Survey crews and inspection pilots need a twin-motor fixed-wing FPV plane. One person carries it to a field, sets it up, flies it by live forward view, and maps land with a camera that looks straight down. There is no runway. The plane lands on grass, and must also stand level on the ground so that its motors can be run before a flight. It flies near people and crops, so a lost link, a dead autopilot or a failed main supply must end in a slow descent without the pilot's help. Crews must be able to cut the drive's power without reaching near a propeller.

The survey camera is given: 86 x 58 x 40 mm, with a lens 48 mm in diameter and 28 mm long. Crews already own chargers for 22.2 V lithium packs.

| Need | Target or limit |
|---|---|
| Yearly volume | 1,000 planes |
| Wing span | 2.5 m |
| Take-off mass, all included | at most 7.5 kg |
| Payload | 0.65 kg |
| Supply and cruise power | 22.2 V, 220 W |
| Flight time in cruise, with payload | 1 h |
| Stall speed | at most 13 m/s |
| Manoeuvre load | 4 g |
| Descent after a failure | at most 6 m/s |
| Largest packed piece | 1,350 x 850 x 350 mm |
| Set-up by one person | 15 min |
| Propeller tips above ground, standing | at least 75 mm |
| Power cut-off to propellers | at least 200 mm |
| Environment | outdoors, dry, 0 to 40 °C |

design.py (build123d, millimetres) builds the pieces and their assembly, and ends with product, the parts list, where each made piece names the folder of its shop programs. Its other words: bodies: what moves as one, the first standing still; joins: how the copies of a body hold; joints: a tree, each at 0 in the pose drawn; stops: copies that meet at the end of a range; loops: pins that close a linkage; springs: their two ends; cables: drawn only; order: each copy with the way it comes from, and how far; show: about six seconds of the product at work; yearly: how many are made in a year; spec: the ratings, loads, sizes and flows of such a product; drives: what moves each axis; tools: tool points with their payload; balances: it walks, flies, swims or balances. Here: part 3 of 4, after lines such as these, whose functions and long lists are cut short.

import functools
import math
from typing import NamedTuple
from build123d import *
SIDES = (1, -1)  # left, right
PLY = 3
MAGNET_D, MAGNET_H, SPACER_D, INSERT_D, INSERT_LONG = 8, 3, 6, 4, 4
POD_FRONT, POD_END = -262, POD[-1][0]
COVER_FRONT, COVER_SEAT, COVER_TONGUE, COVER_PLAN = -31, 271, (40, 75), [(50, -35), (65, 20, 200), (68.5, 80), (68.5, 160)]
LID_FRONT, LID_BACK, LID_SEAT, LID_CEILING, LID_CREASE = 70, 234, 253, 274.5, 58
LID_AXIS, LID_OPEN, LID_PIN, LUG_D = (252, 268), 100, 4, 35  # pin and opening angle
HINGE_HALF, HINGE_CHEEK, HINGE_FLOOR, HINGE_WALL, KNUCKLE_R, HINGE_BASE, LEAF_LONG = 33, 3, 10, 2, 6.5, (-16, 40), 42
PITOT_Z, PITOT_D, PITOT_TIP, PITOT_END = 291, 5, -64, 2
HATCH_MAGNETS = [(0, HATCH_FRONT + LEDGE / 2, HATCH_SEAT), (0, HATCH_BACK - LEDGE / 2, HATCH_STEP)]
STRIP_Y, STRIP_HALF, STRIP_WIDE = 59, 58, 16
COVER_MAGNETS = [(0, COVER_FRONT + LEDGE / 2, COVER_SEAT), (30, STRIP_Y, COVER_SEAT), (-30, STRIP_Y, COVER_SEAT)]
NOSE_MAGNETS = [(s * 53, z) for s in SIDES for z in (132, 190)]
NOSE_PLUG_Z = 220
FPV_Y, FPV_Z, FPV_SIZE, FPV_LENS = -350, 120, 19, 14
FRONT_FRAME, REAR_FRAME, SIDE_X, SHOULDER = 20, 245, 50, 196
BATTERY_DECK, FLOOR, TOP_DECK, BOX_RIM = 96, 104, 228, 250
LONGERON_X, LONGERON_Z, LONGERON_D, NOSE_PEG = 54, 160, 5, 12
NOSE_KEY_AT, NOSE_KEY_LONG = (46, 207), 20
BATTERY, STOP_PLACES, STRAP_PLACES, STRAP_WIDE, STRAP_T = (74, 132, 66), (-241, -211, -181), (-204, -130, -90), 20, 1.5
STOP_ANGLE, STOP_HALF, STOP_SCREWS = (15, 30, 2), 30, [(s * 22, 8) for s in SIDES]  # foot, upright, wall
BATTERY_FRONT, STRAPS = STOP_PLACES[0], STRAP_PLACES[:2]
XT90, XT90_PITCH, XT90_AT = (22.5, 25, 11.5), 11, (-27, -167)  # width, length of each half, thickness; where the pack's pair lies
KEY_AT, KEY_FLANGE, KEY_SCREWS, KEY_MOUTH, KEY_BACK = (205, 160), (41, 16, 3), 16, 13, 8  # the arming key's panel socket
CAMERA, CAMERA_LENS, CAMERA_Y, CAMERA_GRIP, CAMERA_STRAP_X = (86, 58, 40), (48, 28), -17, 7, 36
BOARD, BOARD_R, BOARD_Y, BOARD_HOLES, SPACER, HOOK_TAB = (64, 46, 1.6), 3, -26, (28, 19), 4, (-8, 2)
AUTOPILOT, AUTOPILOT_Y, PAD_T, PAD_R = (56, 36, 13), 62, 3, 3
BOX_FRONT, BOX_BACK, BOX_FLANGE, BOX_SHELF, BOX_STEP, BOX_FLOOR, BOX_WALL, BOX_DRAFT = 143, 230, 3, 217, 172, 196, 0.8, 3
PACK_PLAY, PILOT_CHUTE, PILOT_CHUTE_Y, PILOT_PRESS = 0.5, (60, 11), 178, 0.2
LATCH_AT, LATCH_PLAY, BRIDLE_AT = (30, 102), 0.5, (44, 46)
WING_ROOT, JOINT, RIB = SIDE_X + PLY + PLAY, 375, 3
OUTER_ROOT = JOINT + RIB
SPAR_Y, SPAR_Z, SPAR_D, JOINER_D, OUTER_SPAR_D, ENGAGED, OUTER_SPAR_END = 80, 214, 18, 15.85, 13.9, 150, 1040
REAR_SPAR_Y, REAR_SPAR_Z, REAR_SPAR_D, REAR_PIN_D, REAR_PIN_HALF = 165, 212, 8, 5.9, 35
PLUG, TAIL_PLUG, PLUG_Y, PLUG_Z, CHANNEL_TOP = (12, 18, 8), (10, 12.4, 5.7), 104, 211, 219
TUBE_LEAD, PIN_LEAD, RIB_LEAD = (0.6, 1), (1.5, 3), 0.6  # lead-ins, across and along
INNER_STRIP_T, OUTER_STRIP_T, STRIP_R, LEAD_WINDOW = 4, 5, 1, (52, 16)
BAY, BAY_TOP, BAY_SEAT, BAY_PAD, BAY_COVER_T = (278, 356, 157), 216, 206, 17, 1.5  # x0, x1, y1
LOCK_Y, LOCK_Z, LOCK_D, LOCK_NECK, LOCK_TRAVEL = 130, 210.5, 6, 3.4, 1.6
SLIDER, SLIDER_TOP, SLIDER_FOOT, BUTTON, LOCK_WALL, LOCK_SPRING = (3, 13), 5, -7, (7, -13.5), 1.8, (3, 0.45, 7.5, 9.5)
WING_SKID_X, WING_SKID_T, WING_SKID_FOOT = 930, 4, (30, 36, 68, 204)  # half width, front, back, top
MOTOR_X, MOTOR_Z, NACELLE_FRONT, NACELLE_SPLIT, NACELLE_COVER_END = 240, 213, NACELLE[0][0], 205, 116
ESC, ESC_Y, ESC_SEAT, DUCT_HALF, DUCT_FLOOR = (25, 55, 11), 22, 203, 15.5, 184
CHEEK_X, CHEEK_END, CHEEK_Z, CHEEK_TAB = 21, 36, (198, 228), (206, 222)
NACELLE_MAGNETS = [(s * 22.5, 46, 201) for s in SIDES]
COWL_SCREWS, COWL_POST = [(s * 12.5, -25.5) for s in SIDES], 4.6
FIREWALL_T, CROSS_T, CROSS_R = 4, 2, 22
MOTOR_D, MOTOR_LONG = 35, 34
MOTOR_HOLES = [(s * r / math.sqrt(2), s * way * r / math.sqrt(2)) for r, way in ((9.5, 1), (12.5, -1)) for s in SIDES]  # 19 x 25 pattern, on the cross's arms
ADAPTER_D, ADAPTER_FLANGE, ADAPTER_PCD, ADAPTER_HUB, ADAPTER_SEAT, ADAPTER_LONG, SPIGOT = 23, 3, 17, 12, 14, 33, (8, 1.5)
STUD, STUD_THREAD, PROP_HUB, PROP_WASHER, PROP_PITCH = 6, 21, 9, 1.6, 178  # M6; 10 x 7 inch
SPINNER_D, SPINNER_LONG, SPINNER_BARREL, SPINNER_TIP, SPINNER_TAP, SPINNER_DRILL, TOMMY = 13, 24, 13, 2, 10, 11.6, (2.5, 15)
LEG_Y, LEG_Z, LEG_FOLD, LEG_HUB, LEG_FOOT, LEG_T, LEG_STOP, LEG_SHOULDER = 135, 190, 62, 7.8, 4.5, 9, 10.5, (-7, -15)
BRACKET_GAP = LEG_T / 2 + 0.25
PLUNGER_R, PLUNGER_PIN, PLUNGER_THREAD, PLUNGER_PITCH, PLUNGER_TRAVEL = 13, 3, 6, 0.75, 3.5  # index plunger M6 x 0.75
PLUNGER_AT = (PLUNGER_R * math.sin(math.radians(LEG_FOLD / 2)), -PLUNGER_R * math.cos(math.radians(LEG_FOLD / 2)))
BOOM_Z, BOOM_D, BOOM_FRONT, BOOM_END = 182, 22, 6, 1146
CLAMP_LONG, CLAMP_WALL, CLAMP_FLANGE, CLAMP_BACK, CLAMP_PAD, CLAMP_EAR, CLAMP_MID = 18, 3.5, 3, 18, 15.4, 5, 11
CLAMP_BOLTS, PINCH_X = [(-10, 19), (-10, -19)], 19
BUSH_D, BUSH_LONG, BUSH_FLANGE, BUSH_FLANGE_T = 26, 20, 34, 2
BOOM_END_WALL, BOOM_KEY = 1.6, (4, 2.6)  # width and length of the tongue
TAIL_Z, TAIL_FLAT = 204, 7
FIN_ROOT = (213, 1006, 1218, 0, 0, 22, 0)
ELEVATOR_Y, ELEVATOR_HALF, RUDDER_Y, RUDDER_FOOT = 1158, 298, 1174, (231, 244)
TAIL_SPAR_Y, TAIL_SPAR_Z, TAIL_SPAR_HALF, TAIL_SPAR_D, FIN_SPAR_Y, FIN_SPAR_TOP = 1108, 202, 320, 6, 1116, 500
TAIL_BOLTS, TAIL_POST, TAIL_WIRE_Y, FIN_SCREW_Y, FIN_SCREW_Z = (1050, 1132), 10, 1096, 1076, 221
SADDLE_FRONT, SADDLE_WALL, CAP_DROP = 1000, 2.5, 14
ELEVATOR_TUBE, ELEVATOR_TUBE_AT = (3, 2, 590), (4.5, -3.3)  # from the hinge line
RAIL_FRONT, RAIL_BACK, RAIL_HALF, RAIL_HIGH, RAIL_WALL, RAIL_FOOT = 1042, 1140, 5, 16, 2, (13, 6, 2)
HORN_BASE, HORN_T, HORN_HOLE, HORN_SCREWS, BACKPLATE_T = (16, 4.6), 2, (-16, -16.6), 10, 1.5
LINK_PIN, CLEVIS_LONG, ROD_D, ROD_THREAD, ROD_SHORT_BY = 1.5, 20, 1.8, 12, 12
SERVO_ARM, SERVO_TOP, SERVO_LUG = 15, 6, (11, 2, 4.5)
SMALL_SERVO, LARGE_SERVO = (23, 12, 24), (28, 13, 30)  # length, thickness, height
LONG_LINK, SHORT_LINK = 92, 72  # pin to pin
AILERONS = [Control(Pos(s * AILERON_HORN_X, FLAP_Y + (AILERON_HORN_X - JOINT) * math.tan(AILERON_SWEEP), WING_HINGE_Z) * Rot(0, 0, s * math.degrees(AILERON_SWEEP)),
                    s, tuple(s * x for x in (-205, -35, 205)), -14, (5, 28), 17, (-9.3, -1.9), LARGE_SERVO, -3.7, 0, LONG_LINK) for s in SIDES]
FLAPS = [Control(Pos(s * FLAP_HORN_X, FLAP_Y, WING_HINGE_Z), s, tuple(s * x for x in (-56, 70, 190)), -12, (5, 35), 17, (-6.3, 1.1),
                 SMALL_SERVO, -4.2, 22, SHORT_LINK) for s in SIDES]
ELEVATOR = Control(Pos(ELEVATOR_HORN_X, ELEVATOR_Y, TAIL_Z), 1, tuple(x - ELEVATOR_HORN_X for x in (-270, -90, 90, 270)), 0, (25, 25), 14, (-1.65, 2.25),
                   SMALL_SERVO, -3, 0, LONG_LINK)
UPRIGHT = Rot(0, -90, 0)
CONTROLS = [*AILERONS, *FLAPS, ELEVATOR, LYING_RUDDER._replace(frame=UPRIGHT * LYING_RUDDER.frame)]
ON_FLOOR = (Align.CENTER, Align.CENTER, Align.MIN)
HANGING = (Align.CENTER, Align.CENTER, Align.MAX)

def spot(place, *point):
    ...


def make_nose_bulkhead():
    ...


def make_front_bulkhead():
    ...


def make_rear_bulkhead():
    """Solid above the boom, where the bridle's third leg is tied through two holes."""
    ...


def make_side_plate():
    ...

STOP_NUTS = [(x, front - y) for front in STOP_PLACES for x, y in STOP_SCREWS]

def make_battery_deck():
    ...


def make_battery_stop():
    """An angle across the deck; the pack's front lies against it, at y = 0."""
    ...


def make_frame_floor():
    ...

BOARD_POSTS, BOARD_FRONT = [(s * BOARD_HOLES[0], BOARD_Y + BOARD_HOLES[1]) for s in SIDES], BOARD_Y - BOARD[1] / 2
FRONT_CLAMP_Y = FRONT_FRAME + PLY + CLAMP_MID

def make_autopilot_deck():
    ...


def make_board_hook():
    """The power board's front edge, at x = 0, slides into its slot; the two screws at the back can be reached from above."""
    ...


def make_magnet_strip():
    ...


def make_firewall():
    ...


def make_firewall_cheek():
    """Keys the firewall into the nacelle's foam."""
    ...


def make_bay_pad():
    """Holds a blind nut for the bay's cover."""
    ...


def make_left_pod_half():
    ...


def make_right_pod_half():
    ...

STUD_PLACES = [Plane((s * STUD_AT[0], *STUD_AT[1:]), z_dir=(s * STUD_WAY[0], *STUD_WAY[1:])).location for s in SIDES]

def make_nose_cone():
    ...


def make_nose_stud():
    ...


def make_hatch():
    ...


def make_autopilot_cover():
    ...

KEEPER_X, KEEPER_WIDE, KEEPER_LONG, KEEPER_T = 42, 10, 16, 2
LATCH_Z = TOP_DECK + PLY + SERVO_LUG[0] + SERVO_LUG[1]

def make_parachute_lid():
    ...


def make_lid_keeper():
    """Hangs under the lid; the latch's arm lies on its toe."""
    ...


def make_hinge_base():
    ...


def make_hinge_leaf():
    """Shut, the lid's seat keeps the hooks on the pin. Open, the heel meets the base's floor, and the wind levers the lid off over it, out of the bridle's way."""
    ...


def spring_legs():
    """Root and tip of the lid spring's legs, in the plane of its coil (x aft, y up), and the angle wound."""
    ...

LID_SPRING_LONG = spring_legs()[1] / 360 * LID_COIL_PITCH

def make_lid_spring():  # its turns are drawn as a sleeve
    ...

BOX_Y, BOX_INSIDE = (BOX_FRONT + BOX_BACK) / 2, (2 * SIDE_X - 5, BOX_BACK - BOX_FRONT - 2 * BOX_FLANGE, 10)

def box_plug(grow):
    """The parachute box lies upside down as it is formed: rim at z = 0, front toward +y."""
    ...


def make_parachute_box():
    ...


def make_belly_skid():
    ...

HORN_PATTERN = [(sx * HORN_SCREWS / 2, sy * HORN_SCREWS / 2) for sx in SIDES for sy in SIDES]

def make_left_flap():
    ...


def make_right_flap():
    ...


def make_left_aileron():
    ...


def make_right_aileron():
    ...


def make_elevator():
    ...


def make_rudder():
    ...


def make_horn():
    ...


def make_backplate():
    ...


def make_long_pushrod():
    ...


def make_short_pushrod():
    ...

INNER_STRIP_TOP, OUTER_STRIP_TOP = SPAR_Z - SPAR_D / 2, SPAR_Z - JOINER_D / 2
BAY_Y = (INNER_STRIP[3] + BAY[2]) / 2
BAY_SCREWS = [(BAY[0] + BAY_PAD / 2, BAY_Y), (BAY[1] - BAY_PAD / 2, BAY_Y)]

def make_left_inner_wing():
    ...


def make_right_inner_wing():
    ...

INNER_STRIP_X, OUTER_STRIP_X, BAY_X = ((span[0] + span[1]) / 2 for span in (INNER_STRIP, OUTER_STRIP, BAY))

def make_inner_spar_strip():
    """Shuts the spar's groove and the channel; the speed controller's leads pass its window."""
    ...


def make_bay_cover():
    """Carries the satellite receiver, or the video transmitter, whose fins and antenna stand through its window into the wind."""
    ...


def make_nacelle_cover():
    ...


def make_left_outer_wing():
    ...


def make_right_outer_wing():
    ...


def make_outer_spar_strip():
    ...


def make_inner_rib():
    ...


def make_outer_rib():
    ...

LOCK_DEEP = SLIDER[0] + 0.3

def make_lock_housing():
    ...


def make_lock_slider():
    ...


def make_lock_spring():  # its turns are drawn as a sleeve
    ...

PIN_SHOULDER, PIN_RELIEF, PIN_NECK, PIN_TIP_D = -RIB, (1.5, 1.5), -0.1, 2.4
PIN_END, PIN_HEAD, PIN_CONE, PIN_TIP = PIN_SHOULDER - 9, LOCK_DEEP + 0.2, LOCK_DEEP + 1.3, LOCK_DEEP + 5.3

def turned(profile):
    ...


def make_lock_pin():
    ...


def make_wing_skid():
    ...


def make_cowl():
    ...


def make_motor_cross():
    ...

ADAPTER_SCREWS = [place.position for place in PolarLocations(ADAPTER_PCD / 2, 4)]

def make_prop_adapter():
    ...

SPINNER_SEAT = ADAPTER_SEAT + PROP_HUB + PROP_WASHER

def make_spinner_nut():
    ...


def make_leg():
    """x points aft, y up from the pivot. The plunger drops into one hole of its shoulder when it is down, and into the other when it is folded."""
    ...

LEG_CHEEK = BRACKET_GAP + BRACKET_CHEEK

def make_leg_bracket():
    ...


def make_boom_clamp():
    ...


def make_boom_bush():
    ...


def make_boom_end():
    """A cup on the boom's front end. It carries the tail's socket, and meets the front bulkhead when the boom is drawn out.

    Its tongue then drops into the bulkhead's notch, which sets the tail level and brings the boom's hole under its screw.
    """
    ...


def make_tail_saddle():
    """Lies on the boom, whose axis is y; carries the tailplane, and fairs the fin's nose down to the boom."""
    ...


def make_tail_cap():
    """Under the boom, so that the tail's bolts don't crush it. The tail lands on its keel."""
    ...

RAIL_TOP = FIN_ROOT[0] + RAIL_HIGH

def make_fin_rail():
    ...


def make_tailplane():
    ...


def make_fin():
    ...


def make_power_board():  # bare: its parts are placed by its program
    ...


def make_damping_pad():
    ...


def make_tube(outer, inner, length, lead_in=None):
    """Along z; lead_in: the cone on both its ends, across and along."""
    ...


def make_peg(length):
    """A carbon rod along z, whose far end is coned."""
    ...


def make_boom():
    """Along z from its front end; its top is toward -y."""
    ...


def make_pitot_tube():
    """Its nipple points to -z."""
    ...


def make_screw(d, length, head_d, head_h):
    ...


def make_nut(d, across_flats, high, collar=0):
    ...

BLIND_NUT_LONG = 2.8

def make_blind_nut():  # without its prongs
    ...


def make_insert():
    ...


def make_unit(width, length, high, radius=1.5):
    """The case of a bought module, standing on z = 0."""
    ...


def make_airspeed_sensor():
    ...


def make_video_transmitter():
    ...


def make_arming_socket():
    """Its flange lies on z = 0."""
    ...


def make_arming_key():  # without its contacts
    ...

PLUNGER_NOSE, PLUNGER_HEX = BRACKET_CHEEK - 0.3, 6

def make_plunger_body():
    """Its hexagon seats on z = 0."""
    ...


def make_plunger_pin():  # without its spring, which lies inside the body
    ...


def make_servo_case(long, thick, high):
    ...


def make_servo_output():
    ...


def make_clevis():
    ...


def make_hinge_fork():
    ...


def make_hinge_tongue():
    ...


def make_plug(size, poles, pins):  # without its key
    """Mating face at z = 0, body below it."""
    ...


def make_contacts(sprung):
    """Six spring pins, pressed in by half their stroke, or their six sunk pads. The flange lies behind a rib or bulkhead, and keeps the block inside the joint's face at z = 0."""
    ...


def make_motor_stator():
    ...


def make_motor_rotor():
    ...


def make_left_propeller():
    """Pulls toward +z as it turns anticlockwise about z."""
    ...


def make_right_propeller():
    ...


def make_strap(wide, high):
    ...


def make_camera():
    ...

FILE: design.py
def make_fpv_camera():
    with BuildPart() as camera:
        Box(FPV_SIZE, FPV_SIZE, FPV_SIZE, align=HANGING)
        Cylinder(FPV_LENS / 2, FPV_LENS, align=ON_FLOOR)
    return camera.part


PACK_RIM, PACK_TOP = BOX_RIM + BOX_WALL - PACK_PLAY, LID_CEILING + PILOT_PRESS - PILOT_CHUTE[1]


def make_parachute():
    """The bag takes the box's shape, and is drawn upside down like it."""
    wide, long, corner = BOX_INSIDE
    with BuildPart() as pack:
        with BuildSketch():
            RectangleRounded(wide - 2 * PACK_PLAY, long - 2 * PACK_PLAY, corner - PACK_PLAY)
        extrude(amount=PACK_RIM - PACK_TOP)
        fillet(pack.edges().group_by(Axis.Z)[0], 5)
        add(box_plug(-PACK_PLAY))
    return pack.part


def make_pilot_chute():
    """Its cloth, folded round its own spring, which the shut lid keeps pressed flat."""
    r, high = PILOT_CHUTE[0] / 2, PILOT_CHUTE[1]
    return turned([(0, 0), (r, 0, 3), (r, high, 3), (0, high)])


# ================================================================ Places

def facing(at, way, x=None):
    """A place at a point, with z toward way."""
    return Plane(at, x_dir=x, z_dir=way).location


UP, DOWN, AFT, FORE, LEFT, RIGHT = (0, 0, 1), (0, 0, -1), (0, 1, 0), (0, -1, 0), (1, 0, 0), (-1, 0, 0)
FLIP = Rot(180, 0, 0)
DECK_TOP = TOP_DECK + PLY
BOARD_Z = DECK_TOP + SPACER
CLAMPS = [facing((0, y + PLY, BOOM_Z), AFT, (s, 0, 0)) for y, s in ((FRONT_FRAME, 1), (REAR_FRAME, -1))]
FIREWALLS = [facing((s * MOTOR_X, NACELLE_FRONT, MOTOR_Z), FORE, LEFT) for s in SIDES]
MOTORS = [place * Pos(0, 0, FIREWALL_T + CROSS_T) for place in FIREWALLS]
HUBS = [place * Pos(0, 0, MOTOR_LONG) * Rot(0, 0, angle) for place, angle in zip(MOTORS, (-6, 0))]
CROSS_HOLES = [place.position for place in PolarLocations(CROSS_R, 4, 45)]
LOCKS = [facing((s * (JOINT - RIB), LOCK_Y, LOCK_Z), (-s, 0, 0), (0, -s, 0)) for s in SIDES]
LEGS = [facing((s * MOTOR_X, LEG_Y, LEG_Z), LEFT, AFT) for s in SIDES]
PLUNGERS = [place * Pos(*PLUNGER_AT, LEG_CHEEK - 0.1) for place in LEGS]
BOOM_PLACE = facing((0, BOOM_FRONT, BOOM_Z), AFT, LEFT)
ARMING = facing((-SIDE_X - PLY, *KEY_AT), RIGHT, AFT)
ARMING_SCREWS = [ARMING * Pos(s * KEY_SCREWS, 0, 0) for s in SIDES]
LID_HINGE = Pos(0, *LID_AXIS)
LID_SPRING = facing((0, *LID_AXIS), LEFT, AFT)
LATCH = facing((*LATCH_AT, LATCH_Z), FORE, UP)
PLUG_FACES = [((s * JOINT, PLUG_Y, PLUG_Z), (s, 0, 0), AFT) for s in SIDES] + [((0, POD_FRONT, NOSE_PLUG_Z), FORE, LEFT)]
HINGE_POINTS = [(c, c.frame * Pos(x, 0, 0)) for c in CONTROLS for x in c.hinges]
TAIL_PLUG_FACES = [((0, BOOM_FRONT - BOOM_END_WALL, BOOM_Z), FORE, LEFT), ((0, TAIL_WIRE_Y, RAIL_TOP), UP, AFT)]
FIN_SPACER = facing((RAIL_HALF - 0.05, FIN_SCREW_Y, FIN_SCREW_Z), LEFT)
BAY_NUTS = [facing((s * x, y, BAY_SEAT), DOWN, LEFT) for s in SIDES for x, y in BAY_SCREWS]
HORN_SCREW_PLACES = [c.backplate * Pos(x, y, BACKPLATE_T) for c in CONTROLS for x, y in HORN_PATTERN]
MODULES = {"Regulator": ((17, 43, 7), (-42, 17, DECK_TOP)), "Receiver": ((17, 32, 7), (41, 22, DECK_TOP)), "Airspeed sensor": ((18, 16, 10), (-14, 29, DECK_TOP)),
           "Video transmitter": ((36, 28, 10), (BAY_X, BAY_Y, BAY_SEAT - PLY)), "Satellite receiver": ((30, 30, 10), (-BAY_X, BAY_Y, BAY_SEAT - PLY)),
           "Parachute trigger": ((40, 24, 14), (0, 127, DECK_TOP))}
BLIND_NUTS = [*(wall * Pos(at) for wall in FIREWALLS for at in CROSS_HOLES), *BAY_NUTS, *(Pos(*at, TOP_DECK) for at in BOARD_POSTS),
              *(place * Pos(0, 0, -PLY) for place in ARMING_SCREWS), *(Pos(*at, BATTERY_DECK) for at in STOP_NUTS)]

NOSE_MAGNET_PLACES = [facing((x, POD_FRONT, z), way) for way in (AFT, FORE) for x, z in NOSE_MAGNETS]
LID_MAGNET_PLACES = [facing(at, way) for way in (DOWN, UP) for at in HATCH_MAGNETS + COVER_MAGNETS]
NACELLE_MAGNET_PLACES = [facing((s * MOTOR_X + x, y, z), way) for s in SIDES for way in (UP, DOWN) for x, y, z in NACELLE_MAGNETS]
ACROSS = Rot(90, 0, 0)  # lays z along -y
BOOM_SCREW = CLAMPS[0] * Pos(0, -CLAMP_PAD, CLAMP_MID) * ACROSS
PINCH_BOLTS = [place * Pos(PINCH_X, 0, CLAMP_MID) * ACROSS for place in CLAMPS]

FLANGE_BOLTS = [place * Pos(x, y, 0) for place in CLAMPS for x, y in CLAMP_BOLTS]
LOCK_SPRINGS = [place * Pos(0, SLIDER_TOP, LOCK_DEEP / 2) * Rot(-90, 0, 0) for place in LOCKS]
CAMERA_Z, BATTERY_TOP, ESC_Z = BATTERY_DECK + PLY, BATTERY_DECK + PLY + BATTERY[2], ESC_SEAT - ESC[2]
JOINER_BORE, OUTER_SPAR_START = 14, JOINT + ENGAGED - 95


if __name__ == "__main__":
    nose_bulkhead, side_plate, firewall, motor_cross = make_nose_bulkhead(), make_side_plate(), make_firewall(), make_motor_cross()
    inner_strip, outer_strip, bay_cover, nacelle_cover = make_inner_spar_strip(), make_outer_spar_strip(), make_bay_cover(), make_nacelle_cover()
    inner_rib, outer_rib, wing_skid, cowl, boom_clamp = make_inner_rib(), make_outer_rib(), make_wing_skid(), make_cowl(), make_boom_clamp()
    lock_housing, lock_slider, lock_spring, lock_pin = make_lock_housing(), make_lock_slider(), make_lock_spring(), make_lock_pin()
    leg, leg_bracket, plunger_body, plunger_pin = make_leg(), make_leg_bracket(), make_plunger_body(), make_plunger_pin()
    horn, backplate, long_rod, short_rod = make_horn(), make_backplate(), make_long_pushrod(), make_short_pushrod()
    board_hook, cheek, bay_pad = make_board_hook(), make_firewall_cheek(), make_bay_pad()
    stator, rotor, controller, blind_nut, strap = make_motor_stator(), make_motor_rotor(), make_unit(*ESC), make_blind_nut(), make_strap(BATTERY[0], BATTERY[2])
    large_case, small_case, large_arm, small_arm = make_servo_case(*LARGE_SERVO), make_servo_case(*SMALL_SERVO), make_servo_output(), make_servo_output()
    clevis, fork, tongue = make_clevis(), make_hinge_fork(), make_hinge_tongue()
    plug, socket, tail_plug, tail_socket = make_contacts(True), make_contacts(False), make_plug(TAIL_PLUG, 4, True), make_plug(TAIL_PLUG, 4, False)
    joiner = make_tube(JOINER_D, JOINER_BORE, 2 * ENGAGED, TUBE_LEAD)
    outer_spar = make_tube(OUTER_SPAR_D, 12, OUTER_SPAR_END - OUTER_SPAR_START, TUBE_LEAD)
    rear_pin, longeron = make_tube(REAR_PIN_D, 0, 2 * REAR_PIN_HALF, PIN_LEAD), make_peg(FRONT_FRAME + PLY - POD_FRONT + NOSE_PEG)
    magnet, spacer, link_pin = make_tube(MAGNET_D, 0, MAGNET_H), make_tube(SPACER_D, 3.2, SPACER), make_tube(LINK_PIN, 0, 6)
    washer, prop_washer, xt90 = make_tube(7, 3.2, 0.5), make_tube(12, 6.4, PROP_WASHER), make_unit(*XT90)
    lock_nut, pin_nut, jam_nut = make_nut(3, 5.5, 2.4, 1.6), make_nut(4, 7, 3.2, 1.8), make_nut(2, 4, 1.6)
    cap_screw = {length: make_screw(3, length, 5.5, 3) for length in (8, 10, 12, 16, 25, 50)}
    button_screw = {length: make_screw(3, length, 5.7, 1.65) for length in (6, 8)}
    tapping_screw = {length: make_screw(2.2, length, 4.2, 1.83) for length in (9.5, 13)}
    adapter_screw = make_screw(2.5, 6, 4.5, 2.5)

    assembly = Compound(children=[
        Location() * make_left_pod_half(),  # Left pod half-1
        Location() * make_right_pod_half(),  # Right pod half-1
        Location() * make_nose_cone(),  # Nose cone-1
        *[place * make_nose_stud() for place in STUD_PLACES],  # Nose stud
        Location() * make_hatch(),  # Hatch-1
        Location() * make_autopilot_cover(),  # Autopilot cover-1
        Location() * make_belly_skid(),  # Belly skid-1
        *[place * magnet for place in NOSE_MAGNET_PLACES + LID_MAGNET_PLACES + NACELLE_MAGNET_PLACES],  # Magnet
        *[Pos(0, y, 0) * ACROSS * nose_bulkhead for y in (POD_FRONT + PLY, POD_FRONT)],  # Nose bulkhead
        Pos(0, FRONT_FRAME + PLY, 0) * ACROSS * make_front_bulkhead(),  # Front bulkhead-1
        Pos(0, REAR_FRAME + PLY, 0) * ACROSS * make_rear_bulkhead(),  # Rear bulkhead-1
        *[facing((x, 0, 0), LEFT, AFT) * side_plate for x in (SIDE_X, -SIDE_X - PLY)],  # Side plate
        Pos(0, 0, BATTERY_DECK) * make_battery_deck(),  # Battery deck-1
        Pos(0, 0, FLOOR) * make_frame_floor(),  # Frame floor-1
        Pos(0, 0, TOP_DECK) * make_autopilot_deck(),  # Autopilot deck-1
        *[facing((x - PLY / 2, BOARD_FRONT, DECK_TOP), LEFT, AFT) * board_hook for x, y in BOARD_POSTS],  # Board hook
        Pos(0, STRIP_Y, COVER_SEAT - PLY) * make_magnet_strip(),  # Magnet strip-1
        *[facing((s * LONGERON_X, FRONT_FRAME + PLY, LONGERON_Z), FORE) * longeron for s in SIDES],  # Longeron
        facing((NOSE_KEY_AT[0], POD_FRONT - NOSE_PEG + NOSE_KEY_LONG, NOSE_KEY_AT[1]), FORE) * make_peg(NOSE_KEY_LONG),  # Nose key-1
        Location() * make_parachute_lid(),  # Parachute lid-1
        Pos(KEEPER_X, LATCH_AT[1], LID_CEILING) * ACROSS * make_lid_keeper(),  # Lid keeper-1
        LID_HINGE * make_hinge_base(),  # Hinge base-1
        LID_HINGE * make_hinge_leaf(),  # Hinge leaf-1
        LID_SPRING * make_lid_spring(),  # Lid spring-1
        LID_SPRING * Pos(0, 0, 0.5 - HINGE_HALF) * make_tube(LID_PIN, 0, 2 * HINGE_HALF - 1),  # Lid pin-1
        Pos(0, BOX_Y, BOX_RIM + BOX_WALL) * FLIP * make_parachute_box(),  # Parachute box-1
        Pos(0, BOX_Y, PACK_RIM) * FLIP * make_parachute(),  # Parachute-1
        Pos(0, PILOT_CHUTE_Y, PACK_TOP) * make_pilot_chute(),  # Pilot chute-1
        facing((-JOINT, SPAR_Y, SPAR_Z), LEFT) * make_tube(SPAR_D, SPAR_D - 2, 2 * JOINT, TUBE_LEAD),  # Centre spar-1
        facing((-JOINT, REAR_SPAR_Y, REAR_SPAR_Z), LEFT) * make_tube(REAR_SPAR_D, REAR_SPAR_D - 2, 2 * JOINT, TUBE_LEAD),  # Rear spar-1
        Location() * make_left_inner_wing(),  # Left inner wing-1
        Location() * make_right_inner_wing(),  # Right inner wing-1
        *[Pos(s * INNER_STRIP_X, 0, INNER_STRIP_TOP - INNER_STRIP_T) * inner_strip for s in SIDES],  # Inner spar strip
        *[place * bay_pad for place in BAY_NUTS],  # Bay pad
        *[Pos(s * BAY_X, BAY_Y, BAY_SEAT - PLY - BAY_COVER_T) * bay_cover for s in SIDES],  # Bay cover
        *[place * Pos(0, 0, PLY + BAY_COVER_T) * button_screw[6] for place in BAY_NUTS],  # Bay screw, nylon patch
        *[Pos(s * MOTOR_X, 0, 0) * nacelle_cover for s in SIDES],  # Nacelle cover
        *[Pos(s * (JOINT - RIB / 2), 0, 0) * inner_rib for s in SIDES],  # Inner rib
        *[place * lock_housing for place in LOCKS],  # Lock housing
        *[place * Pos(0, 0, (LOCK_DEEP - SLIDER[0]) / 2) * lock_slider for place in LOCKS],  # Lock slider
        *[place * lock_spring for place in LOCK_SPRINGS],  # Lock spring
        *[place * lock_pin for place in LOCKS],  # Lock pin
        *[place * Pos(0, 0, PIN_SHOULDER - RIB) * FLIP * pin_nut for place in LOCKS],  # Lock pin nut
        Location() * make_left_outer_wing(),  # Left outer wing-1
        Location() * make_right_outer_wing(),  # Right outer wing-1
        *[Pos(s * OUTER_STRIP_X, 0, OUTER_STRIP_TOP - OUTER_STRIP_T) * outer_strip for s in SIDES],  # Outer spar strip
        *[Pos(s * (OUTER_ROOT - RIB / 2), 0, 0) * outer_rib for s in SIDES],  # Outer rib
        *[facing((s * (JOINT - ENGAGED), SPAR_Y, SPAR_Z), (s, 0, 0)) * joiner for s in SIDES],  # Joiner
        *[facing((s * OUTER_SPAR_START, SPAR_Y, SPAR_Z), (s, 0, 0)) * outer_spar for s in SIDES],  # Outer spar
        *[facing((s * (JOINT - REAR_PIN_HALF), REAR_SPAR_Y, REAR_SPAR_Z), (s, 0, 0)) * rear_pin for s in SIDES],  # Rear pin
        *[Pos(s * WING_SKID_X, 0, 0) * wing_skid for s in SIDES],  # Wing skid
        Location() * make_left_aileron(),  # Left aileron-1
        Location() * make_right_aileron(),  # Right aileron-1
        Location() * make_left_flap(),  # Left flap-1
        Location() * make_right_flap(),  # Right flap-1
        Location() * make_elevator(),  # Elevator-1
        facing((-ELEVATOR_TUBE[2] / 2, ELEVATOR_Y + ELEVATOR_TUBE_AT[0], TAIL_Z + ELEVATOR_TUBE_AT[1]), LEFT) * make_tube(*ELEVATOR_TUBE),  # Elevator tube-1
        UPRIGHT * make_rudder(),  # Rudder-1
        *[place * fork for control, place in HINGE_POINTS],  # Hinge fork
        *[place * Rot(control.droop, 0, 0) * tongue for control, place in HINGE_POINTS],  # Hinge tongue
        *[control.horn * horn for control in CONTROLS],  # Horn
        *[control.backplate * backplate for control in CONTROLS],  # Backplate
        *[place * tapping_screw[13] for place in HORN_SCREW_PLACES[:16]],  # Wing horn screw
        *[place * tapping_screw[9.5] for place in HORN_SCREW_PLACES[16:]],  # Tail horn screw
        *[control.case * large_case for control in AILERONS],  # Aileron servo
        *[control.arm * large_arm for control in AILERONS],  # Aileron servo arm
        *[place * small_case for place in [*(control.case for control in CONTROLS[2:]), LATCH]],  # Servo
        *[place * small_arm for place in [*(control.arm for control in CONTROLS[2:]), LATCH * Rot(-90, 0, 0)]],  # Servo arm
        *[control.rod * Pos(0, ROD_SHORT_BY, 0) * Rot(-90, 0, 0) * long_rod for control in CONTROLS if control.link == LONG_LINK],  # Long pushrod
        *[control.rod * Pos(0, ROD_SHORT_BY, 0) * Rot(-90, 0, 0) * short_rod for control in FLAPS],  # Short pushrod
        *[place * clevis for control in CONTROLS for place in control.clevises],  # Clevis
        *[place * Pos(0, CLEVIS_LONG, 0) * Rot(-90, 0, 0) * jam_nut for control in CONTROLS for place in control.clevises],  # Jam nut
        *[place * Pos(-3, 0, 0) * Rot(0, 90, 0) * link_pin for control in CONTROLS for place in control.clevises],  # Clevis pin
        *[place * firewall for place in FIREWALLS],  # Firewall
        *[facing((s * MOTOR_X + x, 0, 0), LEFT, AFT) * cheek for s in SIDES for x in (CHEEK_X, -CHEEK_X - PLY)],  # Firewall cheek
        *[place * blind_nut for place in BLIND_NUTS],  # Blind nut
        *[place * Pos(0, 0, FIREWALL_T) * motor_cross for place in FIREWALLS],  # Motor cross
        *[place * Pos(at) * button_screw[8] for place in MOTORS for at in CROSS_HOLES],  # Cross screw, thread lock
        *[place * Pos(x, y, -CROSS_T) * FLIP * button_screw[6] for place in MOTORS for x, y in MOTOR_HOLES],  # Motor screw, thread lock
        *[place * stator for place in MOTORS],  # Motor stator
        *[place * Pos(0, 0, -MOTOR_LONG) * rotor for place in HUBS],  # Motor rotor
        HUBS[0] * make_prop_adapter(),  # Prop adapter-1
        HUBS[1] * make_prop_adapter(),  # Left-hand prop adapter-1
        *[place * Pos(at.X, at.Y, ADAPTER_FLANGE) * adapter_screw for place in HUBS for at in ADAPTER_SCREWS],  # Adapter screw, thread lock
        HUBS[0] * Pos(0, 0, ADAPTER_SEAT) * make_left_propeller(),  # Left propeller-1
        HUBS[1] * Pos(0, 0, ADAPTER_SEAT) * make_right_propeller(),  # Right propeller-1
        *[place * Pos(0, 0, ADAPTER_SEAT + PROP_HUB) * prop_washer for place in HUBS],  # Prop washer
        HUBS[0] * Pos(0, 0, SPINNER_SEAT) * make_spinner_nut(),  # Spinner nut-1
        HUBS[1] * Pos(0, 0, SPINNER_SEAT) * make_spinner_nut(),  # Left-hand spinner nut-1
        *[place * cowl for place in FIREWALLS],  # Cowl
        *[place * Pos(x, y, 0) * FLIP * tapping_screw[9.5] for place in FIREWALLS for x, y in COWL_SCREWS],  # Cowl screw
        *[Pos(s * MOTOR_X, ESC_Y, ESC_Z) * controller for s in SIDES],  # Speed controller
        *[Pos(s * MOTOR_X, LEG_Y, LEG_Z) * leg_bracket for s in SIDES],  # Leg bracket
        *[place * leg for place in LEGS],  # Leg
        *[place * plunger_body for place in PLUNGERS],  # Plunger body
        *[place * plunger_pin for place in PLUNGERS],  # Plunger pin
        BOOM_PLACE * make_boom(),  # Boom-1
        BOOM_PLACE * make_boom_end(),  # Boom end-1
        *[place * boom_clamp for place in CLAMPS],  # Boom clamp
        facing((0, POD_END, BOOM_Z), FORE) * make_boom_bush(),  # Boom bush-1
        Pos(0, 0, BOOM_Z) * make_tail_saddle(),  # Tail saddle-1
        Pos(0, 0, BOOM_Z) * make_tail_cap(),  # Tail cap-1
        Location() * make_tailplane(),  # Tailplane-1
        facing((-TAIL_SPAR_HALF, TAIL_SPAR_Y, TAIL_SPAR_Z), LEFT) * make_tube(TAIL_SPAR_D, 4, 2 * TAIL_SPAR_HALF),  # Tail spar-1
        Pos(0, 0, TAIL_Z + TAIL_FLAT) * make_fin_rail(),  # Fin rail-1
        UPRIGHT * make_fin(),  # Fin-1
        Pos(0, FIN_SPAR_Y, FIN_ROOT[0]) * make_tube(TAIL_SPAR_D, 4, FIN_SPAR_TOP - FIN_ROOT[0]),  # Fin spar-1
        *[place * Pos(0, 0, CLAMP_FLANGE) * cap_screw[12] for place in FLANGE_BOLTS],  # Flange screw
        *[Pos(x, y, BOARD_Z + BOARD[2]) * cap_screw[10] for x, y in BOARD_POSTS],  # Board screw, thread lock
        *[place * Pos(0, 0, CLAMP_EAR) * cap_screw[16] for place in PINCH_BOLTS],  # Pinch screw
        *[place * Pos(0, 0, LEG_CHEEK) * cap_screw[25] for place in LEGS],  # Leg screw
        FIN_SPACER * Pos(0, 0, SPACER) * button_screw[8],  # Fin screw-1
        BOOM_SCREW * cap_screw[8],  # Boom screw-1
        *[place * make_insert() for place in (BOOM_SCREW, FIN_SPACER)],  # Insert
        *[Pos(0, y, FIN_ROOT[0]) * cap_screw[50] for y in TAIL_BOLTS],  # Tail bolt
        *[place * Pos(0, 0, -PLY) * FLIP * washer for place in FLANGE_BOLTS],  # Flange washer
        *[place * Pos(0, 0, -PLY - 0.5) * FLIP * lock_nut for place in FLANGE_BOLTS],  # Flange nut
        *[place * Pos(0, 0, -CLAMP_EAR) * Rot(180, 0, 90) * lock_nut for place in PINCH_BOLTS],  # Pinch nut
        *[place * Pos(0, 0, -LEG_CHEEK) * FLIP * lock_nut for place in LEGS],  # Leg nut
        *[Pos(0, y, BOOM_Z - CAP_DROP) * FLIP * lock_nut for y in TAIL_BOLTS],  # Tail nut
        Pos(0, BATTERY_FRONT + BATTERY[1] / 2, BATTERY_DECK + PLY) * make_unit(*BATTERY, 3),  # Battery-1
        Pos(0, BATTERY_FRONT, BATTERY_DECK + PLY) * Rot(0, 0, 180) * make_battery_stop(),  # Battery stop-1
        *[Pos(*at, BATTERY_DECK + PLY + STOP_ANGLE[2]) * button_screw[6] for at in STOP_NUTS[:2]],  # Stop screw, nylon patch
        Pos(XT90_AT[0], XT90_AT[1] - XT90[1] / 2, BATTERY_TOP) * xt90,  # Battery plug-1
        Pos(XT90_AT[0], XT90_AT[1] + XT90[1] / 2, BATTERY_TOP) * xt90,  # Battery socket-1
        ARMING * make_arming_socket(),  # Arming socket-1
        ARMING * make_arming_key(),  # Arming key-1
        *[place * Pos(0, 0, KEY_FLANGE[2]) * button_screw[8] for place in ARMING_SCREWS],  # Socket screw, thread lock
        *[Pos(0, y, BATTERY_DECK + PLY) * strap for y in STRAPS],  # Battery strap
        Pos(0, BOARD_Y, BOARD_Z) * make_power_board(),  # Power board-1
        *[place * spacer for place in [*(Pos(*at, DECK_TOP) for at in BOARD_POSTS), FIN_SPACER]],  # Spacer
        Pos(0, AUTOPILOT_Y, DECK_TOP) * make_damping_pad(),  # Damping pad-1
        Pos(0, AUTOPILOT_Y, DECK_TOP + PAD_T) * make_unit(*AUTOPILOT),  # Autopilot-1
        Pos(MODULES["Regulator"][1]) * make_unit(*MODULES["Regulator"][0]),  # Regulator-1
        Pos(MODULES["Receiver"][1]) * make_unit(*MODULES["Receiver"][0]),  # Receiver-1
        Pos(MODULES["Airspeed sensor"][1]) * make_airspeed_sensor(),  # Airspeed sensor-1
        Pos(MODULES["Video transmitter"][1]) * make_video_transmitter(),  # Video transmitter-1
        Pos(MODULES["Parachute trigger"][1]) * make_unit(*MODULES["Parachute trigger"][0]),  # Parachute trigger-1
        Pos(MODULES["Satellite receiver"][1]) * make_unit(*MODULES["Satellite receiver"][0]),  # Satellite receiver-1
        facing((0, PITOT_END, PITOT_Z), FORE) * make_pitot_tube(),  # Pitot tube-1
        *[facing(at, way, x) * socket for at, way, x in PLUG_FACES],  # Socket
        *[facing(at, way, x) * FLIP * plug for at, way, x in PLUG_FACES],  # Plug
        *[facing(at, way, x) * tail_socket for at, way, x in TAIL_PLUG_FACES],  # Tail socket
        *[facing(at, way, x) * FLIP * tail_plug for at, way, x in TAIL_PLUG_FACES],  # Tail plug
        facing((0, FPV_Y, FPV_Z), FORE, LEFT) * make_fpv_camera(),  # FPV camera-1
        Pos(0, CAMERA_Y, CAMERA_Z) * make_camera(),  # Survey camera-1
        Pos(CAMERA_STRAP_X, CAMERA_Y, CAMERA_Z) * Rot(0, 0, 90) * make_strap(*CAMERA[1:]),  # Camera strap-1
    ])


# ================================================================ The product

WHITE, BLACK, GREY, CARBON = "#f4f4ee plastic", "#1b1b1d plastic", "#55585c plastic", "#202124 plastic"
SIDE_NAMES = ("Left", "Right")
THROWS = {"left aileron": (-20, 20), "right aileron": (-20, 20), "left flap": (0, 30), "right flap": (0, 30), "elevator": (-20, 20), "rudder": (-25, 25)}
SERVOS = [("Aileron servo", 1), ("Aileron servo", 2), *[("Servo", k) for k in range(1, 5)]]
PUSHRODS = ["Long pushrod-1", "Long pushrod-2", "Short pushrod-1", "Short pushrod-2", "Long pushrod-3", "Long pushrod-4"]
CARRIERS = ["Left outer wing-1", "Right outer wing-1", "Left inner wing-1", "Right inner wing-1", "Tailplane-1", "Fin-1"]
LARGE_RATING, SMALL_RATING = {"rated": 0.17, "peak": 0.33, "speed": 460}, {"rated": 0.1, "peak": 0.2, "speed": 545}  # at the servo's shaft


def xyz(point):
    return [round(v, 3) for v in Vector(point)]


def axis(place, *way):
    return xyz(spot(place, *way) - place.position)


def each(name, first, last=None):
    return [f"{name}-{k}" for k in range(first, (last or first) + 1)]


def share(name, k, count):
    """The copies of the k-th side or surface, where each has count of them."""
    return each(name, k * count + 1, (k + 1) * count)


def made(material, finish, *names, **more):
    return {name: {"folder": name.lower().replace(" ", "_").replace("-", "_"), "material": material, "finish": finish, **more} for name in names}


def bought(what, material, finish, grams, *names, **more):
    return {name: {"bought": what, "material": material, "finish": finish, **({"grams": grams} if grams else {}), **more} for name in names}


def standard(size, *names):
    return {name: {"bought": size} for name in names}


def thread(male, d, pitch, start, end):
    return {"male": male, "d": d, "pitch": pitch, "from": xyz(start), "to": xyz(end)}


def rod_threads(link):
    length = link - 2 * ROD_SHORT_BY
    return [thread(True, 2, 0.4, (0, 0, 0), (0, 0, ROD_THREAD)), thread(True, 2, 0.4, (0, 0, length), (0, 0, length - ROD_THREAD))]


def glued(first, *others, how="glue"):
    return [[other, first, how] for other in others]


def put(names, way=None, travel=0, **more):
    return {"put": [names] if isinstance(names, str) else names, **({"from": xyz(way), "travel": travel} if way else {}), **more}


def group(name, steps, way, travel, **more):
    """What is built aside, and the step that brings it in."""
    return [{"group": name, "steps": steps}, put(f"@{name}", way, travel, **more)]


def hinge(name, on, moves, at, about, **more):
    return {"name": name, "type": "hinge", "on": on, "moves": moves, "at": xyz(at), "axis": xyz(about), **more}


def slide(name, moves, at, way, travel, **more):
    return {"name": name, "type": "slide", "on": "frame", "moves": moves, "at": xyz(at), "axis": xyz(way), "range": [0, travel], **more}


def lead(d, colour, corners, body="frame", start=None):
    """A cable along straight runs, with a bend of four diameters' radius or what room there is at each corner. start: the body of its first end, if another."""
    corners = [Vector(c) for c in corners]
    runs = [b - a for a, b in zip(corners, corners[1:])]
    points = [(corners[0], runs[0])]
    for k, (before, after) in enumerate(zip(runs, runs[1:])):
        room = min(before.length * (0.9 if k == 0 else 0.49), after.length * (0.9 if k == len(runs) - 2 else 0.49))
        back = min(max(4 * d * math.tan(math.radians(before.get_angle(after)) / 2), 2), room)
        points += [(corners[k + 1] - before.normalized() * back, before), (corners[k + 1] + after.normalized() * back, after)]
    points.append((corners[-1], runs[-1]))
    return {"d": d, "finish": f"{colour} rubber", "through": [[start if start and k == 0 else body, xyz(at), xyz(way.normalized())] for k, (at, way) in enumerate(points)]}


pieces = {
    **made("foam", WHITE, "Left pod half", "Right pod half", "Nose cone", "Hatch", "Autopilot cover", "Parachute lid", "Left inner wing", "Right inner wing",
           "Left outer wing", "Right outer wing", "Inner spar strip", "Outer spar strip", "Nacelle cover",
           "Left flap", "Right flap", "Left aileron", "Right aileron", "Tailplane", "Elevator", "Fin", "Rudder"),
    **made("foam", BLACK, "Belly skid", "Damping pad"),
    **made("plywood", "plywood", "Nose bulkhead", "Front bulkhead", "Rear bulkhead", "Side plate", "Battery deck", "Frame floor", "Autopilot deck",
           "Board hook", "Magnet strip", "Firewall", "Firewall cheek", "Bay pad"),
    **made("ABS", WHITE, "Inner rib", "Outer rib", "Lock housing", "Cowl", "Nose stud", "Lid keeper", "Boom bush", "Boom end", "Bay cover", "Wing skid"),
    **made("PA6-GF30", WHITE, "Hinge base", "Hinge leaf"),
    **made("PA6", WHITE, "Horn"),
    **made("acetal (POM)", WHITE, "Backplate"),
    **made("acetal (POM)", BLACK, "Lock slider"),
    **made("PA6-GF30", BLACK, "Leg", "Boom clamp", "Tail saddle", "Tail cap", "Fin rail"),
    **made("PA6-GF30", BLACK, "Leg bracket", threads=[thread(False, PLUNGER_THREAD, PLUNGER_PITCH, (LEG_CHEEK, *PLUNGER_AT), (BRACKET_GAP, *PLUNGER_AT))]),
    **made("PETG", "clear", "Parachute box"),
    **made("aluminium 6061-T6", "aluminium", "Motor cross"),
    **made("aluminium 6063-T6", "aluminium", "Battery stop"),
    # The left-hand pair has M6 LH threads, listed here without their hand
    **made("aluminium 6061-T6", "aluminium", "Prop adapter", "Left-hand prop adapter", threads=[thread(True, STUD, 1, (0, 0, ADAPTER_LONG), (0, 0, STUD_THREAD))]),
    **made("aluminium 6061-T6", "aluminium", "Spinner nut", "Left-hand spinner nut", threads=[thread(False, STUD, 1, (0, 0, 0), (0, 0, SPINNER_TAP))]),
    **made("stainless steel 303", "stainless steel", "Lock pin", threads=[thread(True, 4, 0.7, (0, 0, PIN_END), (0, 0, PIN_SHOULDER - PIN_RELIEF[1]))]),
    **made("stainless steel 304", "stainless steel", "Long pushrod", threads=rod_threads(LONG_LINK)),
    **made("stainless steel 304", "stainless steel", "Short pushrod", threads=rod_threads(SHORT_LINK)),
    **made("stainless steel 304", "stainless steel", "Lock spring"),
    **made("stainless spring steel 301", "stainless steel", "Lid spring"),
    **made("FR4", "green plastic", "Power board"),
    **bought("carbon tube 22 x 20 x 1140, chamfered and drilled, white finish", "carbon fibre", WHITE, 117, "Boom"),
    **bought("carbon tube 18 x 16 x 750, chamfered", "carbon fibre", CARBON, 62, "Centre spar"),
    **bought("carbon tube 8 x 6 x 750, chamfered", "carbon fibre", CARBON, 26, "Rear spar"),
    **bought("telescoping carbon tube 16 x 14 x 300, ground to 15.85, chamfered", "carbon fibre", CARBON, 20, "Joiner"),
    **bought("telescoping carbon tube 14 x 12 x 610, ground to 13.9, chamfered", "carbon fibre", CARBON, 37, "Outer spar"),
    **bought("carbon tube 6 x 4 x 640", "carbon fibre", CARBON, 16, "Tail spar"),
    **bought("carbon tube 6 x 4 x 287", "carbon fibre", CARBON, 7, "Fin spar"),
    **bought("carbon rod 6 x 70, ground to 5.9, ends coned", "carbon fibre", CARBON, 3, "Rear pin"),
    **bought("carbon rod 5 x 297, one end coned", "carbon fibre", CARBON, 9, "Longeron"),
    **bought("carbon rod 5 x 20, one end coned", "carbon fibre", CARBON, 0.5, "Nose key"),  # a third peg: the nose goes on one way up only
    **bought("braided carbon tube 3 x 2 x 590", "carbon fibre", CARBON, 3.6, "Elevator tube"),
    **bought("brushless outrunner motor 2814, 510 rpm/V, 22.2 V 700 W, sensorless", "aluminium", "aluminium", 62, "Motor stator",
             threads=[thread(False, 3, 0.5, (x, y, 0), (x, y, 5.5)) for x, y in MOTOR_HOLES]),
    **bought("brushless outrunner motor 2814, 510 rpm/V, 22.2 V 700 W, sensorless", "aluminium", "aluminium", 48, "Motor rotor",
             threads=[thread(False, 2.5, 0.45, (at.X, at.Y, MOTOR_LONG), (at.X, at.Y, MOTOR_LONG - 6)) for at in ADAPTER_SCREWS]),
    **bought("propeller 10 x 7, anticlockwise", "PA6-GF30", BLACK, 17, "Left propeller"),
    **bought("propeller 10 x 7, clockwise", "PA6-GF30", BLACK, 17, "Right propeller"),
    **bought("brushless speed controller 40 A, 6 cells, with low-voltage cut-off", "plastic", BLACK, 40, "Speed controller"),
    **bought("metal gear servo 17 g, 5 V, with potentiometer", "plastic", BLACK, 15.5, "Aileron servo"),
    **bought("metal gear servo 17 g, 5 V, with potentiometer", "plastic", WHITE, 1.5, "Aileron servo arm"),

    **bought("metal gear servo 9 g, 5 V, with potentiometer", "plastic", BLACK, 8, "Servo"),
    **bought("metal gear servo 9 g, 5 V, with potentiometer", "plastic", WHITE, 1, "Servo arm"),
    **bought("pinned hinge point 3 x 34", "PA6", WHITE, 0.2, "Hinge fork", "Hinge tongue"),
    **bought("nylon clevis M2 with its snap pin", "PA6", WHITE, 0.3, "Clevis", threads=[thread(False, 2, 0.4, (0, CLEVIS_LONG, 0), (0, 10, 0))]),
    **bought("nylon clevis M2 with its snap pin", "steel", "zinc steel", 0.1, "Clevis pin"),
    **bought("pronged blind nut M3", "steel", "zinc steel", 0.6, "Blind nut", threads=[thread(False, 3, 0.5, (0, 0, BLIND_NUT_LONG), (0, 0, -1))]),
    **bought("index plunger M6 x 0.75, pin 3, stroke 3.5, spring 5 to 10 N, nylon patch", "stainless steel", "stainless steel", 2.5, "Plunger body",
             threads=[thread(True, PLUNGER_THREAD, PLUNGER_PITCH, (0, 0, -PLUNGER_NOSE), (0, 0, 0))]),
    **bought("index plunger M6 x 0.75, pin 3, stroke 3.5, spring 5 to 10 N, nylon patch", "stainless steel", BLACK, 1.7, "Plunger pin"),
    **bought("nylon spacer 6 x 3.2 x 4", "PA6", WHITE, 0.1, "Spacer"),
    **bought("flanged block of six contact pads, 2.54 pitch, 3 A", "plastic", BLACK, 2, "Socket"),
    **bought("flanged block of six spring pins, 2.54 pitch, stroke 2, 3 A", "plastic", BLACK, 2, "Plug"),
    **bought("keyed four-pin socket, 2.54 pitch, 3 A", "plastic", BLACK, 1, "Tail socket"),
    **bought("keyed four-pin plug, 2.54 pitch, 3 A", "plastic", BLACK, 1, "Tail plug"),
    **bought("lithium-ion battery 6S3P of 21700 cells, 22.2 V 13.5 Ah 90 A, with protection board and thermistor", "plastic", "#2b4f9e plastic", 1350, "Battery"),
    **bought("XT90 plug and socket, 90 A", "PA6", "yellow plastic", 7.5, "Battery plug", "Battery socket"),
    **bought("XT90 panel socket, 90 A", "PA6", "yellow plastic", 11, "Arming socket"),
    **bought("XT90-S arming key with anti-spark resistor, 90 A", "PA6", "red plastic", 14, "Arming key"),
    **bought("hook and loop cinch strap 20 x 400, with buckle and non-slip face", "fabric", "black fabric", 7, "Battery strap"),
    **bought("hook and loop cinch strap 20 x 300, with buckle and non-slip face", "fabric", "black fabric", 5, "Camera strap"),
    **bought("parachute trigger, 5 V 1 A out, with attitude and sink sensors, a stop line to the autopilot, and its own lithium cell, protection board and thermistor", "plastic", GREY, 25, "Parachute trigger"),
    **bought("autopilot 7 to 26 V with gyros, accelerometers, barometer and on-screen display", "plastic", GREY, 38, "Autopilot"),
    **bought("switching regulator 22.2 V to 5 V 5 A", "plastic", "#2b4f9e plastic", 21, "Regulator"),
    **bought("control receiver 5 V, 2.4 GHz, with telemetry", "plastic", BLACK, 8, "Receiver"),
    **bought("airspeed sensor 5 V", "plastic", BLACK, 4, "Airspeed sensor"),
    **bought("video transmitter 12 V 600 mW with heat sink and stub antenna", "plastic", GREY, 22, "Video transmitter"),
    **bought("satellite receiver 5 V with compass and patch antenna", "plastic", BLACK, 18, "Satellite receiver"),
    **bought("pitot tube 5 x 66 with hose nipple", "aluminium", "aluminium", 3, "Pitot tube"),
    **bought("FPV camera 19 x 19, 12 V", "plastic", BLACK, 9, "FPV camera"),
    **bought("survey camera with its own cell", "plastic", BLACK, 350, "Survey camera"),
    **bought("packed annular parachute 1.5 m, with bag and bridle", "fabric", "orange fabric", 150, "Parachute"),  # all that the box holds; it sinks at about 5.4 m/s
    **bought("spring-loaded pilot chute 0.3 m, 8 N packed, with 2 m of line", "fabric", "orange fabric", 20, "Pilot chute"),
    **standard("MAGNET 8x3", "Magnet"), **standard("ISO2338 4x65", "Lid pin"), **standard("INSERT M3x4", "Insert"),
    **standard("TAPPING 2.2x9.5", "Tail horn screw", "Cowl screw"), **standard("TAPPING 2.2x13", "Wing horn screw"),
    **standard("ISO7380 M3x6", "Motor screw, thread lock", "Bay screw, nylon patch", "Stop screw, nylon patch"),
    **standard("ISO7380 M3x8", "Cross screw, thread lock", "Socket screw, thread lock", "Fin screw"),
    **standard("ISO4762 M2.5x6", "Adapter screw, thread lock"), **standard("ISO4762 M3x10", "Board screw, thread lock"), **standard("ISO4762 M3x8", "Boom screw"),
    **standard("ISO4762 M3x12", "Flange screw"), **standard("ISO4762 M3x16", "Pinch screw"), **standard("ISO4762 M3x25", "Leg screw"), **standard("ISO4762 M3x50", "Tail bolt"),
    **standard("ISO10511 M3", "Flange nut", "Pinch nut", "Leg nut", "Tail nut"), **standard("ISO10511 M4", "Lock pin nut"), **standard("ISO4032 M2", "Jam nut"),
    **standard("ISO7089 M3", "Flange washer"), **standard("ISO7089 M6", "Prop washer"),
}

NOSE_PARTS = ["Nose bulkhead-2", "Plug-3", "FPV camera-1", *each("Nose stud", 1, 2)]
bodies = {"frame": ["Left pod half-1"], "nose": ["Nose cone-1", *NOSE_PARTS, *each("Magnet", 5, 8)], "hatch": ["Hatch-1", *each("Magnet", 14, 15)],
          "autopilot cover": ["Autopilot cover-1", "Pitot tube-1", *each("Magnet", 16, 18)],
          "parachute lid": ["Parachute lid-1", "Hinge leaf-1", "Lid keeper-1"], "latch arm": ["Servo arm-5"], "boom screw": ["Boom screw-1"], "tail plug": ["Tail plug-1"],
          "parachute": ["Parachute-1"], "pilot chute": ["Pilot chute-1"], "arming key": ["Arming key-1"],
          "boom": ["Boom-1", "Boom end-1", "Tail saddle-1", "Tail cap-1", "Tailplane-1", "Tail spar-1", "Fin rail-1", "Fin-1", "Fin spar-1", "Fin screw-1", "Insert-2", "Spacer-3",
                   "Tail plug-2", *[copy for name in ("Tail socket", "Tail bolt", "Tail nut") for copy in each(name, 1, 2)]]}
BOOM_TRAVEL, TURNS_TO_FREE, TURNS_TO_OUT = SADDLE_FRONT - POD_END - BUSH_FLANGE_T, 9, 17
LID_THROWN = {"parachute latch": 90, "parachute lid": LID_OPEN}
# Nose, hatch and autopilot cover stick on by their magnets, and the arming key by its contacts.
joints = [slide("nose", "nose", (0, POD_FRONT, LONGERON_Z), FORE, 60, loose=True), slide("hatch", "hatch", HATCH_MAGNETS[0], UP, 60, loose=True),
          hinge("parachute latch", "frame", "latch arm", LATCH.position, DOWN, range=[0, 90]),
          hinge("parachute lid", "frame", "parachute lid", LID_HINGE.position, RIGHT, range=[0, LID_OPEN], after={"parachute latch": 90},
                holds_by=["Lid keeper-1", "Servo arm-5"]),
          slide("pilot chute", "pilot chute", (0, PILOT_CHUTE_Y, PACK_TOP), UP, 400, loose=True, after=LID_THROWN),
          slide("parachute", "parachute", (0, BOX_Y, PACK_TOP), UP, 200, loose=True, after={**LID_THROWN, "pilot chute": 400}),
          slide("arming key", "arming key", ARMING.position, RIGHT, 40, loose=True),
          slide("autopilot cover", "autopilot cover", COVER_MAGNETS[0], UP, 60, loose=True),
          # To pack: nose off, tail plug out, boom screw backed out of the boom and both pinch screws eased; the boom then slides forward
          # through the pod. The pinch screws have no joints of their own
          slide("tail plug", "tail plug", TAIL_PLUG_FACES[0][0], FORE, 10, loose=True),
          {**hinge("boom screw", "frame", "boom screw", BOOM_SCREW.position, UP, range=[0, 360 * TURNS_TO_OUT], comes_out=True), "type": "screw", "pitch": 0.5},
          slide("boom", "boom", (0, FRONT_CLAMP_Y, BOOM_Z), FORE, BOOM_TRAVEL, after={"boom screw": 360 * TURNS_TO_FREE}, holds_by=["Boom clamp-1", "Boom-1"])]
drives = [{"joint": "parachute latch", "by": ["Servo-5", "Servo arm-5"], **SMALL_RATING}]
stops = [{"joint": "parachute lid", "at": LID_OPEN, "between": ["Hinge leaf-1", "Hinge base-1"]},
         {"joint": "boom", "at": 0, "between": ["Boom end-1", "Front bulkhead-1"]}, {"joint": "boom", "at": BOOM_TRAVEL, "between": ["Tail saddle-1", "Boom bush-1"]}]
lid_tips = [xyz(spot(LID_SPRING, *tip, s * LID_SPRING_LONG / 2)) for (root, tip), s in zip(spring_legs()[0], SIDES)]
springs = [{"copy": "Lid spring-1", "from": ["frame", lid_tips[1]], "to": ["parachute lid", lid_tips[0]]}]
loops = []
joins = [
    *glued("Front bulkhead-1", "Side plate-1", "Side plate-2", "Battery deck-1", "Longeron-1", "Longeron-2", "Left pod half-1", "Right pod half-1"),
    *glued("Rear bulkhead-1", "Side plate-1", "Side plate-2", "Left pod half-1", "Right pod half-1"),
    *glued("Nose bulkhead-1", "Battery deck-1", "Longeron-1", "Longeron-2", "Left pod half-1", "Right pod half-1", "Socket-3", "Nose key-1", *each("Magnet", 1, 4)),
    *[join for plate in each("Side plate", 1, 2) for join in glued(plate, "Frame floor-1", "Autopilot deck-1", "Centre spar-1", "Rear spar-1", "Parachute box-1")],
    *[join for half in ("Left pod half-1", "Right pod half-1")
      for join in glued(half, "Battery deck-1", "Belly skid-1", "Boom bush-1", "Magnet strip-1", "Hinge base-1", *each("Magnet", 9, 11))],
    ["Left pod half-1", "Right pod half-1", "glue"], *glued("Magnet strip-1", *each("Magnet", 12, 13)),
    *glued("Nose cone-1", *NOSE_PARTS[:1], *NOSE_PARTS[2:]), *glued("Nose bulkhead-2", "Plug-3", *each("Magnet", 5, 8)), *glued("Hatch-1", *each("Magnet", 14, 15)),
    *glued("Autopilot cover-1", "Pitot tube-1", *each("Magnet", 16, 18)),
    *glued("Parachute lid-1", "Hinge leaf-1", "Lid keeper-1"), *glued("Elevator tube-1", "Elevator-1", "Horn-5"),
    *glued("Autopilot deck-1", *each("Board hook", 1, 2), "Servo-5"), *glued("Battery deck-1", *each("Blind nut", 17, 22)),
    # The electric modules, here and in the wings, are stuck on with double-sided tape, and peel off
    *glued("Autopilot deck-1", "Damping pad-1", "Regulator-1", "Receiver-1", "Airspeed sensor-1", "Parachute trigger-1"), ["Autopilot-1", "Damping pad-1", "glue"],
    ["Insert-1", "Boom clamp-1", "press"], ["Insert-2", "Fin rail-1", "press"],  # set in hot, so that the nylon flows round their knurl
    *glued("Boom end-1", "Boom-1", "Tail socket-1"), ["Tail spar-1", "Tailplane-1", "glue"], *glued("Tail saddle-1", "Tail spar-1", "Tailplane-1"),
    ["Tail socket-2", "Fin rail-1", "glue"], *glued("Fin-1", "Fin spar-1", "Spacer-3", "Tail plug-2"),
    # The straps pass through the deck and a buckle, and cinch pack and camera to the deck
    *glued("Battery-1", *each("Battery strap", 1, 2), how="tie"), ["Camera strap-1", "Survey camera-1", "tie"], *glued("Battery deck-1", "Battery-1", "Survey camera-1", how="rests"),
    *glued("Battery-1", "Battery plug-1", "Battery socket-1", how="rests"),
]

# ---- Each control surface: servo, pushrod, horn and hinge points
control_steps, first_point = [], 1
for k, (control, (name, throw), (servo, number)) in enumerate(zip(CONTROLS, THROWS.items(), SERVOS)):
    frame, surface, on = control.frame, f"{name.capitalize()}-1", CARRIERS[k][:-2].lower() if control in AILERONS else "frame" if control in FLAPS else "boom"
    case, arm = f"{servo}-{number}", f"{servo} arm-{number}"
    jam_nuts, clevises, pins = (share(part, k, 2) for part in ("Jam nut", "Clevis", "Clevis pin"))
    forks, tongues = (each(part, first_point, first_point + len(control.hinges) - 1) for part in ("Hinge fork", "Hinge tongue"))
    first_point += len(control.hinges)
    screws = share("Wing horn screw", k, 4) if k < 4 else share("Tail horn screw", k - 4, 4)
    about, above, below = axis(frame, -1, 0, 0), axis(frame, 0, 0, 1), axis(frame, 0, 0, -1)
    bodies.setdefault(on, []).extend([case, *forks])
    tubes = ["Elevator tube-1"] if control == ELEVATOR else []
    bodies |= {name: [surface, *tubes, f"Horn-{k + 1}", f"Backplate-{k + 1}", *screws, *tongues], f"{name} servo arm": [arm], f"{name} pushrod": [PUSHRODS[k], *jam_nuts, *clevises, *pins]}
    joints += [hinge(name, on, name, frame.position, about, range=list(throw)), hinge(f"{name} servo", on, f"{name} servo arm", control.shaft.position, about),
               hinge(f"{name} pushrod", f"{name} servo arm", f"{name} pushrod", control.rod.position, about)]
    loops.append({"between": [f"{name} pushrod", name], "at": xyz(control.clevises[1].position), "axis": about})
    rating = LARGE_RATING if control in AILERONS else SMALL_RATING
    lever = -(control.seats[0] + HORN_HOLE[1]) / SERVO_ARM
    drives.append({"joint": name, "by": [case, arm], "rated": round(rating["rated"] * lever, 2), "peak": round(rating["peak"] * lever, 2), "speed": round(rating["speed"] / lever, -1)})
    joins += [*glued(CARRIERS[k], case, *forks), *glued(surface, *tongues)]
    joins += [[pin, eye, "press"] for pin, eye in zip(pins, clevises)]  # each pin snaps into its clevis
    control_steps.append([
        *group(name, [put(surface), *[put(tube, below, 15) for tube in tubes], put(f"Horn-{k + 1}", below, 30), put(f"Backplate-{k + 1}", above, 20), put(screws, above, 30),
                      *[put([fork_copy, tongue_copy], axis(frame * Rot(control.droop, 0, 0), 0, -1, 0), 30) for fork_copy, tongue_copy in zip(forks, tongues)]],
               axis(frame, 0, 1, 0), 90),
        put([case, arm], below, 40),
        *group(f"{name} link", [put(PUSHRODS[k]), *[put(eye, axis(place, 0, -1, 0), 20) for eye, place in zip(jam_nuts + clevises, 2 * control.clevises)]], below, 40),
        put(pins, axis(frame, control.hand, 0, 0), 12)])

# ---- Each side: inner wing with drive and leg, outer wing with its lock
inner_wings, outer_wings, propellers = [], [], []
